We supply refurbished 1U network switches and recorders, and many come back without their brackets.
We need a replacement kit of 1U rack mounting ears, complete with everything that fixes the device to the rack.

1. Volume is 50,000 kits a year. Works cost should be €2.00 a kit or less.
2. The device is 442.4 mm wide and weighs up to 5 kg, with its centre of mass 150 mm behind its front. It has no rear support. We want a factor of 1.5 on yield.
3. Each side of the device has four M4 threads on a 25 mm square, centred at mid-height and 30 mm behind its front. Screws may reach 4 mm inside at most. The device's front may stand at most 5 mm ahead of the posts.
4. Racks are 19-inch EIA-310 with plain 9.5 mm square holes. Posts are 1.5 to 2 mm thick, hole rows 465.1 mm apart, the opening 450 mm. The front may cover 482.6 x 43.66 mm. At nominal sizes, leave 1 mm clear each side as the device slides in.
5. Either post's holes may stand 1 mm out sideways. Some customers will use their own M6 screws.
6. A sideways knock of 250 N at the device's front must not leave the ears bent.
7. The rack fixings must go in by hand with 50 N or less, be hard to fit at the wrong height, and stay in the posts while a device is swapped.
8. Swapping is done from the front aisle with one cross-head screwdriver.
9. Use is indoors at 10 to 40 °C, with no red rust in ten years. The device is earthed through its own cord.
10. The kit should weigh under 150 g.
11. We have presses, laser cutting, folding, machining, welding, injection moulding, die casting and powder coating. Fasteners, springs, plating and extrusions come from regular suppliers.

# The design

**What a hanging device does to its ears**

Each ear carries half of 50 N, acting 150 mm back: 25 N and 3.75 N m. The device's weight lies behind the posts and the ears' flanges in front, so as the rear sags the flange's top presses on the post and its bottom is pulled forward. The lower screw holds it. From the flange's upper edge to that screw is 37.3 mm, so the pull is 3,750 / 37.3 = 100 N.

The sideways knock puts 125 N on each ear at the front pair of device screws.

**Fitting between device and post**

The opening leaves (450 - 442.4) / 2 = 3.8 mm beside the device. Whatever lies there must leave 1 mm free, which settles much of the layout.

A plain L in 4 mm sheet would be stiff, but two legs make the device 450.4 mm wide and it no longer enters. In 3 mm sheet, 0.8 mm a side is left, still too little. A 2 mm leg leaves 1.8 mm. Pan-head M4 screws would use that up, so the device screws are countersunk.

Thinner sheet fails on strength. With the post's holes 1 mm out, a rack screw's axis is 11.4 mm from the middle of the leg's thickness. The 100 N pull then gives 1.14 N m, on about half the leg's height. At 2 mm that is 80 MPa. At 1.5 mm it is about 145 MPa, and the knock adds 130 MPa, which together pass the 240 MPa minimum yield of the ears' HC260LA steel. A 1.5 mm leg would also be too thin for the 1.8 mm screw head.

**A second layer where the rack screws press**

The rack slots are 11.8 x 6.9 mm, which takes #10-32 or M6. They stand 31.75 mm apart in a flange 42.8 mm high, so only 2.1 mm of metal remains above and below them. Behind each slot is a 9.5 mm square hole. Of that 2.1 mm strip, 1.3 mm lies over the hole and 0.8 mm rests on the post. The screw head pushes straight onto it.

A flat 2 mm doubler behind the flange shares this push. It adds metal only in front of the post, and 9 g an ear. With the flange it puts the device's front about 4 mm ahead of the post, inside the 5 mm allowed. It stops where the bend begins, 1 mm short of the leg.

**One ear for both sides**

The ear is symmetrical about its mid-height, so turned over it serves the other side. That means one set of tools and 100,000 pieces a year, which serves the price.

The leg is 50 mm long. The device holes are 4.3 mm, with 8 mm countersinks. An M4 x 5 screw with a 7.2 mm head ends 0.2 mm under the surface and reaches 3.2 mm into the device.

**Stamping order follows the slots**

Laser cutting and folding would need no die, but would handle every ear singly. At this volume and price a progressive die wins. The strip is electro-galvanised HC260LA, which yields at 240 MPa or more along the rolling direction. Plain DC01 may yield at 140 MPa, and the weight and a knock together can put 166 MPa in the leg. The strip is bent across the rolling direction at a 1 mm inside radius.

The slots begin 2 mm from the bend. Pierced first, they would be pulled out of shape, so they are pierced after bending. The countersinks go 1.85 mm into 2 mm of metal, too deep to coin, and are cut in a jig.

The doubler has no bend and can be hot-dip galvanised DX51D, from a small pierce-and-blank die. One 7 mm spot weld midway between the slots joins it to the ear. Pins through the slots keep the layers in line. Powder coat goes on after welding. No earth path is needed, so nothing is masked.

**Threads for a post that has none**

Cage nuts are the usual answer: four loose pieces, awkward by hand and easily put in the wrong holes. I choose one moulded insert per post, carrying both threads.

It uses three holes at 15.875 mm pitch. EIA-310 has three holes so spaced only within one unit, so the insert cannot straddle two. A 9 mm square pad enters each outer hole and takes the tightening torque. Small V ribs on the pads measure 9.7 mm across and crush in the 9.5 mm hole to take out the play.

Two hooks snap through the middle hole, each overlapping its edge by 0.4 mm. Their springs are the insert's side walls, 0.9 mm thick and free over 27.2 mm. Finger ledges on the walls release them. Across the ledges the insert is 15.5 mm wide, which leaves the legs 1.6 mm a side before coating.

The hook tips stand 0.9 mm proud of a 2 mm post and 1.4 mm proud of a 1.5 mm one. As the rack screws draw the flange home, it folds them back into the hole.

**Moulding round the nuts**

The insert is PA6, tough enough for the snap. Threads in nylon would not hold a clamped joint, so bought steel #10-32 nuts are moulded in. A knurl takes the torque. A 10 mm flange at the back, wider than the post's hole, takes the pull.

The mould opens in a straight pull without slides, again for price. The core reaches the barbs' undersides from the back, between two brackets that carry each hook. The bar, pads and windows have 2 degrees of draft.

**Bought screws and their torque**

The four rack screws are #10-32 x 5/8 in with truss heads, the eight device screws M4 x 5. All have cross recesses.

The pack states 1 N m for the rack screws. That gives about 1 / (0.2 x 0.00483) = 1,035 N each. At a friction of 0.2, four freshly tightened screws hold 830 N sideways against the 250 N knock. Under each nut's flange the nylon sees 1,035 N on 50 mm², about 20 MPa.

**Order of assembly**

In the factory: stamp, countersink and tumble; weld the doubler on; clean and coat; mould the inserts round their nuts; pack.

At the rack: screw the ears to the device, snap an insert into each post from behind, lift the device in, start the lower screws and then the upper, centre and tighten.

**Check against the brief**

1. Cost: not costed. The single ear, the dies and the slide-free mould serve it, but prices for tools, parts and finishing must be set against the €2.00 before release.
2. Weight: met by calculation. With the device centred there is 80 MPa in the leg at the bend, a factor of 3. With a screw at the far end of its slot it is 94 MPa and a factor of 2.5, where DC01 would fall just under 1.5.
3. Device fit: met. Screws reach 3.2 mm inside, where 4 mm is allowed, and the device's front stands about 4 mm ahead of the posts, where 5 mm is.
4. Rack fit: met. With 0.08 mm of coat on each face the front is 481.7 x 43.0 mm, within 482.6 x 43.66 mm. The least side clearance is 1.4 mm, at the insert ledges, against the 1 mm asked.
5. Rack error and M6: met. With #10-32 screws the slots give about 3 mm outward and more inward. At 1 mm of error the legs still clear the ledges by 0.4 mm. M6 passes the coated slots, but needs the customer's own M6 nuts in place of the inserts.
6. Knock: met by calculation, and still to be tested. Alone it gives 125 N x 16.5 mm over the full height, 72 MPa. Added to the weight's 80 MPa, that is up to 152 MPa, above the softest DC01's yield. The device holds the legs square, which should lower it. With a screw at the far end of its slot the sum is 94 + 72 = 166 MPa. The 240 MPa of HC260LA is 1.4 times that, a margin we want, since sheet can run thin and the half height is assumed. This steel costs somewhat more than DC01, and must still be tried in the 1 mm bend.
7. Rack fixings: missed in part on height. The hole spacing keeps an insert from straddling two units, but not out of the wrong unit. All units have the same holes, so we ask the buyer whether this is enough or the kit should include a height gauge that reaches across both posts. A gauge would have to be worked out within the 24 g that the kit has left, and the model has none. The push is estimated at 40 N, to be tested, as is staying in the post.
8. Swap: met if the inserts stay in the posts. Four screws from the front, and the ears come out with the device.
9. Rust: to be tested. Zinc and powder serve it, though the countersinks and sheared edges are cut through the zinc and rely mainly on powder. The screws and nuts have only nickel, whose thickness is still to be set.
10. Mass: met. Two ears of 50 g, two inserts of 4 g and about 18 g of screws make 126 g, under the 150 g limit.

Two weak spots of the tool-free insert stay open. Nylon relaxes, so part of the screws' preload will go. To hold the knock by friction, each screw must keep 250 / (4 x 0.2) = 313 N. If inserts aged at 40 °C keep less, the clamping load needs a path in steel from nut to post. Hooks folded for years will take a set, and then only the crush ribs keep the insert in its post during a swap. Either the ribs' grip must be shown to last, or the doubler must get an opening that leaves the hook tips unfolded, with smaller welds above and below it in place of the 7 mm one, which would not fit there. The model has no such opening yet.

design.py (build123d, millimetres) builds the pieces and their assembly, and ends with product, the parts list, where each made piece names the folder of its shop programs. Its other words: joins: how the copies of a body hold; order: each copy with the way it comes from, and how far; stands: false if it is held, hung or bolted down; mounted: what a wall, door or bench holds; beside: lies by the product; yearly: how many are made in a year; spec: the ratings, loads, sizes and flows of such a product; tools: tool points with their payload.

FILE: design.py
"""1U rack mounting ears: a pair of ears, two snap-in rack inserts and their screws.

The kit is no earth path: the device is earthed through its own cord or stud.
"""
from math import atan2, cos, degrees, radians, tan

from build123d import *


# Rack post, EIA-310: three square holes in each unit
RACK_PITCH = 31.75
POST_HOLE = 9.5

# Ear and doubler
T = 2
EAR_L, EAR_H, EAR_W = 50, 42.8, 19.5
BEND_R = 1
CORNER_R = 3
SLOT_L, SLOT_W = 11.8, 6.9  # EIA-310 rack slots, for #10-32 to M6
SLOT_Y = 10.9  # from the device's side; on a device 442.4 wide the slots take the posts' 465.1
HOLE_D, SINK_D = 4.3, 8  # for M4 countersunk screws; ISO 273 fine clearance
HOLE_PITCH = 25
PATTERN_X = 30  # middle of the four holes, from the front face
DOUBLER_W = EAR_W - T - BEND_R

# Rack insert
BAR_L, BAR_W, BAR_H, BAR_R = 42.7, 14, 5.8, 1
DRAFT = 2
PAD, PAD_H, PAD_R = POST_HOLE - 0.5, 1.4, 0.8  # keys into an EIA-310 square hole, with room for the nylon to swell
PAD_CHAMFER = 0.4
CRUSH_SPAN = POST_HOLE + 0.2  # over V ribs on the pads' sides, which grip the holes with about 20 N
CRUSH_R, CRUSH_H = 0.7, 0.9
WALL, WALL_L, RIB = 0.9, 27.2, 1.6  # at the bar's back, as are window and slit
WINDOW_L, SLIT_W = 20.8, 1.3
WALL_Y = BAR_W / 2 - WALL
CORE_R = 0.4  # at the roots of walls, rib and brackets
HOOK_L, HOOK_T, HOOK_TOP = 8, 1.3, 8.7
BRACKET_T, BRACKET_GAP = 0.8, HOOK_L + 0.4  # two brackets carry a hook; the core forms the barb from between them
HOOK_HEEL, HOOK_ROOT = 4, 2.5  # heights of a bracket's underside
STEM_Y, CREST_Y = POST_HOLE / 2 - 0.15, POST_HOLE / 2 + 0.4
CREST_Z = BAR_H + 2.4  # latches on posts of 1.5 to 2.3; in thicker ones the crush ribs hold the insert
CATCH_SLOPE, LEAD_IN = 20, 30  # of the barb's underside and top
CATCH_Z = CREST_Z - (CREST_Y - STEM_Y) * tan(radians(CATCH_SLOPE))
NOSE_Y = CREST_Y - (HOOK_TOP - CREST_Z) / tan(radians(LEAD_IN))
LEDGE_L, LEDGE_SPAN, LEDGE_H = 12, 15.5, 2.5

# Nut and rack screw, #10-32 UNF. The pack states 1 N m, which puts 20 MPa on the nylon between nut and post
RACK_D, RACK_P = 4.83, 25.4 / 32
NUT_D, NUT_L = 6, BAR_H + PAD_H
NUT_FLANGE_D, NUT_FLANGE_T = 10, 1  # too wide to pass the post's hole
KNURL_D, KNURL_TEETH, KNURL_Z, KNURL_L = 6.8, 16, 2, 2.5
RACK_SCREW_L = 25.4 * 5 / 8
TRUSS_D, TRUSS_RIM, TRUSS_H = 10.8, 1.3, 2.8

# Chassis screw, M4 with a small 90 degree head that ends just under the leg's face
M4_D, M4_P, M4_L = 4, 0.7, 5
M4_HEAD_D, M4_RIM = 7.2, 0.2
M4_HEAD_H = M4_RIM + (M4_HEAD_D - M4_D) / 2
TIP = 0.4  # chamfer at the start of a thread
CROSS_L, CROSS_W, CROSS_DEPTH = 4.2, 0.9, 2  # recess no. 2

EAR_GAP = 30
KIT_X = EAR_L / 2
INSERTS_Y, INSERTS_PITCH = 55, 20
RACK_SCREWS_Y, RACK_SCREWS_PITCH = 90, (24, 14)
M4_SCREWS_Y, M4_SCREWS_PITCH = 116, (10, 11)


def flange_slots():
    """The two rack slots, in the plane of the flange."""
    with BuildSketch() as slots:
        with Locations((-SLOT_Y, 0)), GridLocations(0, RACK_PITCH, 1, 2):
            SlotOverall(SLOT_L, SLOT_W)
    return slots.sketch


def make_ear():
    """Front face on x = 0, the device's side on y = 0. Turned over, it serves the other side."""
    slots = flange_slots()
    with BuildPart() as ear:
        with BuildSketch():
            Polygon((0, 0), (0, -EAR_W), (T, -EAR_W), (T, -T), (EAR_L, -T), (EAR_L, 0), align=None)
            fillet(vertices().sort_by_distance((T, -T))[0], BEND_R)
            fillet(vertices().sort_by_distance((0, 0))[0], BEND_R + T)
        extrude(amount=EAR_H / 2, both=True)
        fillet(edges().filter_by(Axis.Y).group_by(Axis.X)[-1], CORNER_R)
        fillet(edges().filter_by(Axis.X).group_by(Axis.Y)[0], CORNER_R)
        with BuildSketch(Plane.YZ):
            add(slots)
        extrude(amount=T, mode=Mode.SUBTRACT)
        with Locations(Plane.XZ.offset(T)), Locations((PATTERN_X, 0)), GridLocations(HOLE_PITCH, HOLE_PITCH, 2, 2):
            CounterSinkHole(HOLE_D / 2, SINK_D / 2, counter_sink_angle=90)
    return ear.part


def make_doubler():
    """The flange's second layer, which bears on the post. It ends where the bend begins."""
    slots = flange_slots()
    with BuildPart() as doubler:
        with BuildSketch(Plane.YZ):
            with Locations((DOUBLER_W / 2 - EAR_W, 0)):
                Rectangle(DOUBLER_W, EAR_H)
            fillet(vertices().group_by(Axis.X)[0], CORNER_R)
            add(slots, mode=Mode.SUBTRACT)
        extrude(amount=T)
    return doubler.part


def crush_rib():
    """A square post on edge, of which one corner stands out of the pad. Its top tapers as a lead-in."""
    with BuildPart() as rib:
        for z, r in ((0, CRUSH_R), (CRUSH_H, CRUSH_R), (PAD_H, CRUSH_R - PAD_CHAMFER)):
            with BuildSketch(Plane.XY.offset(BAR_H + z)):
                RegularPolygon(r, 4)
        loft(ruled=True)
    return rib.part


def insert_bar():
    """The outside of a rack insert: a bar with its back on z = 0, and two pads with crush ribs."""
    rib = crush_rib()
    with BuildPart() as bar:
        with BuildSketch():
            RectangleRounded(BAR_L, BAR_W, BAR_R)
        extrude(amount=BAR_H, taper=DRAFT)
        with BuildSketch(Plane.XY.offset(BAR_H)):
            with GridLocations(RACK_PITCH, 0, 2, 1):
                RectangleRounded(PAD, PAD, PAD_R)
        extrude(amount=PAD_H, taper=DRAFT)
        chamfer(edges().group_by(Axis.Z)[-1], PAD_CHAMFER)
        with GridLocations(RACK_PITCH, CRUSH_SPAN - 2 * CRUSH_R, 2, 2):
            add(rib)
    return bar.part


def insert_window():
    """The room behind one side wall: a window beside the rib, and a slit that runs on just past the pads' inner edges."""
    with BuildPart() as window:
        with BuildSketch(), Locations((0, WALL_Y)):
            Rectangle(WINDOW_L, WALL_Y - RIB / 2, align=(Align.CENTER, Align.MAX))
            Rectangle(WALL_L, SLIT_W, align=(Align.CENTER, Align.MAX))
        extrude(amount=BAR_H, taper=DRAFT)
        fillet(edges().filter_by(lambda edge: edge.bounding_box().size.Z > WALL), CORE_R)
    return window.part


def insert_hook():
    """A hook for the middle EIA-310 square hole, on two brackets that reach out to the side wall."""
    back = STEM_Y - HOOK_T
    with BuildPart() as hook:
        with BuildSketch(Plane.YZ):
            Polygon((WALL_Y, HOOK_ROOT), (WALL_Y, BAR_H), (back, BAR_H), (back, HOOK_HEEL), align=None)
        extrude(amount=BRACKET_GAP / 2 + BRACKET_T, both=True)
        with BuildSketch(), Locations((0, STEM_Y)):
            Rectangle(BRACKET_GAP, BAR_W, align=(Align.CENTER, Align.MIN))
        extrude(amount=BAR_H, mode=Mode.SUBTRACT)
        with BuildSketch(Plane.YZ):
            Polygon((STEM_Y, BAR_H), (STEM_Y, CATCH_Z), (CREST_Y, CREST_Z), (NOSE_Y, HOOK_TOP),
                    (back, HOOK_TOP), (back, BAR_H), align=None)
        extrude(amount=HOOK_L / 2, both=True)
    return hook.part


def insert_moulding():
    """Snaps into the post from behind. The thin side walls are the hooks' springs; a pinch of 20 N on them frees it.

    The hooks stand inboard of the walls, so a pull twists them further out and a push on their tips twists them in.
    The flange rests on them while the screws are started; as these draw it home, it folds them back into the hole.
    """
    bar, window, hook = insert_bar(), insert_window(), insert_hook()
    with BuildPart() as insert:
        add(bar)
        with PolarLocations(0, 2):
            add(window, mode=Mode.SUBTRACT)
            add(hook)
        fillet(edges(Select.NEW).filter_by(lambda edge: edge.bounding_box().size.Z > WALL), CORE_R)
        # Ledges, for the fingers that pinch it and pull it off the post
        with BuildSketch(Plane.YZ):
            Polygon((WALL_Y, 0), (LEDGE_SPAN / 2, 0), (LEDGE_SPAN / 2, LEDGE_H),
                    (WALL_Y, LEDGE_H + LEDGE_SPAN / 2 - WALL_Y), align=None)
            mirror(about=Plane.YZ)
        extrude(amount=LEDGE_L / 2, both=True)
    return insert.part


def nut_outside():
    """The knurl takes the screw's torque and push, the flange its pull."""
    with BuildPart() as nut:
        with BuildSketch():
            Circle(NUT_FLANGE_D / 2)
        extrude(amount=NUT_FLANGE_T)
        with BuildSketch():
            Circle(NUT_D / 2)
        extrude(amount=NUT_L)
        with BuildSketch(Plane.XY.offset(KNURL_Z)), PolarLocations(NUT_D / 2, KNURL_TEETH):
            RegularPolygon((KNURL_D - NUT_D) / 2, 4)
        extrude(amount=KNURL_L)
    return nut.part


def make_rack_insert():
    """Moulded round its two nuts. The end blocks stay solid, since the screws clamp through them."""
    moulding, nut = insert_moulding(), nut_outside()
    with BuildPart() as insert:
        add(moulding)
        with GridLocations(RACK_PITCH, 0, 2, 1):
            add(nut, mode=Mode.SUBTRACT)
    return insert.part


def make_nut():
    outside = nut_outside()
    with BuildPart() as nut:
        add(outside)
        with Locations((0, 0, NUT_L)):
            CounterSinkHole(RACK_D / 2, RACK_D / 2 + TIP, counter_sink_angle=90)
    return nut.part


def cross_recess(top):
    """The room for a cross-head driver in a head whose top is at that height."""
    with BuildPart() as recess:
        for plane in (Plane.XZ, Plane.YZ):
            with BuildSketch(plane):
                Polygon((-CROSS_L / 2, top), (-CROSS_W, top - CROSS_DEPTH), (CROSS_W, top - CROSS_DEPTH),
                        (CROSS_L / 2, top), align=None)
            extrude(amount=CROSS_W / 2, both=True)
    return recess.part


def make_rack_screw():
    recess = cross_recess(TRUSS_H)
    with BuildPart() as screw:
        with BuildSketch(Plane.XZ):
            with BuildLine():
                Polyline((0, TRUSS_H), (0, -RACK_SCREW_L), (RACK_D / 2, -RACK_SCREW_L), (RACK_D / 2, 0),
                         (TRUSS_D / 2, 0), (TRUSS_D / 2, TRUSS_RIM))
                TangentArc((0, TRUSS_H), (TRUSS_D / 2, TRUSS_RIM), tangent=(1, 0))
            make_face()
        revolve()
        chamfer(edges().sort_by(Axis.Z)[0], TIP)
        add(recess, mode=Mode.SUBTRACT)
    return screw.part


def make_chassis_screw():
    recess = cross_recess(0)
    with BuildPart() as screw:
        with BuildSketch(Plane.XZ):
            Polygon((0, 0), (0, -M4_L), (M4_D / 2, -M4_L), (M4_D / 2, -M4_HEAD_H),
                    (M4_HEAD_D / 2, -M4_RIM), (M4_HEAD_D / 2, 0), align=None)
        revolve()
        chamfer(edges().sort_by(Axis.Z)[0], TIP)
        add(recess, mode=Mode.SUBTRACT)
    return screw.part


def lying(head_d, shank_d, length, rim=0):
    tilt = atan2((head_d - shank_d) / 2, length - rim - TIP)
    return Pos(-length / 2, 0, head_d / 2 * cos(tilt)) * Rot(Y=degrees(tilt) - 90) * Pos(Z=rim)


if __name__ == "__main__":
    ear, doubler, insert, nut = make_ear(), make_doubler(), make_rack_insert(), make_nut()
    rack_screw = lying(TRUSS_D, RACK_D, RACK_SCREW_L) * make_rack_screw()
    chassis_screw = lying(M4_HEAD_D, M4_D, M4_L, M4_RIM) * make_chassis_screw()
    sides = [Pos(Z=EAR_H / 2) * Rot(X=turn) * Pos(Y=-EAR_GAP / 2) for turn in (0, 180)]
    bars = [Pos(KIT_X, INSERTS_Y) * at for at in GridLocations(0, INSERTS_PITCH, 1, 2)]
    assembly = Compound(children=[
        *[side * ear for side in sides],  # Ear
        *[side * Pos(X=T) * doubler for side in sides],  # Doubler
        *[bar * insert for bar in bars],  # Rack insert
        *[bar * at * nut for bar in bars for at in GridLocations(RACK_PITCH, 0, 2, 1)],  # Nut
        *[Pos(KIT_X, RACK_SCREWS_Y) * at * rack_screw for at in GridLocations(*RACK_SCREWS_PITCH, 2, 2)],  # Rack screw
        *[Pos(KIT_X, M4_SCREWS_Y) * at * chassis_screw for at in GridLocations(*M4_SCREWS_PITCH, 4, 2)],  # Chassis screw
    ])

DOUBLER_STEEL = "galvanised steel DX51D"
EAR_STEEL = "steel HC260LA"  # for electro-galvanised strip, HC260LA+ZE; DC01 could yield under weight and knock together
PLASTIC = "PA6"
NUTS = {"Rack insert-1": ["Nut-1", "Nut-2"], "Rack insert-2": ["Nut-3", "Nut-4"]}
RACK_SCREWS = [f"Rack screw-{n + 1}" for n in range(4)]
SCREWS = RACK_SCREWS + [f"Chassis screw-{n + 1}" for n in range(8)]
DEVICE_N, DEVICE_X = 50, 150  # weight of a 5 kg device, and its centre behind the flange
SIDEWAYS_N = 250

product = {
    "name": "1U rack mounting ears",
    "yearly": 50000,
    "pieces": {
        "Ear": {"folder": "ear", "material": EAR_STEEL, "finish": "#aaadb0 paint"},
        "Doubler": {"folder": "doubler", "material": DOUBLER_STEEL, "finish": "#aaadb0 paint"},
        "Rack insert": {"folder": "rack_insert", "material": PLASTIC, "finish": "#979999 plastic"},
        "Nut": {"bought": "flanged knurled mould-in insert nut #10-32, 10 x 7.2", "material": "steel", "finish": "nickel",
                "threads": [{"male": False, "d": RACK_D, "pitch": RACK_P, "from": [0, 0, 0], "to": [0, 0, NUT_L]}]},
        "Rack screw": {"bought": "truss head cross recess screw #10-32 x 5/8", "material": "steel", "finish": "nickel",
                       "threads": [{"male": True, "d": RACK_D, "pitch": RACK_P, "from": [0, 0, 0], "to": [0, 0, -RACK_SCREW_L]}]},
        "Chassis screw": {"bought": "countersunk cross recess screw M4x5, small head", "material": "steel", "finish": "nickel",
                          "threads": [{"male": True, "d": M4_D, "pitch": M4_P, "from": [0, 0, -M4_HEAD_H], "to": [0, 0, -M4_L]}]},
    },
    "joins": [
        # One 7 mm spot weld midway between the slots, with jig pins through them
        *[[f"Doubler-{n}", f"Ear-{n}", "weld"] for n in (1, 2)],
        *[[bar, nut, "overmould"] for bar, nuts in NUTS.items() for nut in nuts],
    ],
    "stands": False,
    "mounted": ["Doubler-1", "Doubler-2"],  # bolted to the rack's posts in use
    "beside": [*NUTS, *[nut for nuts in NUTS.values() for nut in nuts], *SCREWS],
    "order": [
        {"put": ["Ear-1", "Ear-2"]},
        {"put": ["Doubler-1", "Doubler-2"], "from": [1, 0, 0], "travel": EAR_L},
        # A bar is not slid onto its nuts but moulded round them
        *[step for bar, nuts in NUTS.items() for step in (
            {"group": f"{bar} with nuts", "steps": [{"put": nuts}, {"put": [bar], "from": [0, 0, 1], "travel": 10}]},
            {"put": [f"@{bar} with nuts"], "from": [0, 0, 1], "travel": 20})],
        {"put": SCREWS, "from": [0, 0, 1], "travel": 20},
    ],
    "spec": {
        "mates": [["Ear-1", "rack 19 1U"],  # once the device stands between the ears
                  ["Ear-1", f"holes {HOLE_PITCH}"], ["Rack insert-1", f"holes {RACK_PITCH}"]],
        # What is gripped and drawn out is the whole device, with its ears on
        "swap": {"pull": [-1, 0, 0], "grip": "Ear-1", "tools": True, "undo": RACK_SCREWS},
        "loads": [load for ear, y in (("Ear-1", -EAR_GAP / 2), ("Ear-2", EAR_GAP / 2)) for load in (
            {"on": ear, "newtons": DEVICE_N / 2, "way": [0, 0, -1], "at": [DEVICE_X, y, EAR_H / 2]},
            {"on": ear, "newtons": SIDEWAYS_N / 2, "way": [0, 1, 0], "at": [PATTERN_X - HOLE_PITCH / 2, y, EAR_H / 2]})],
        "size": [EAR_L, None, EAR_H],
        "grams": 126,  # nominal: ears of 50, inserts of 4, and the screws
    },
}
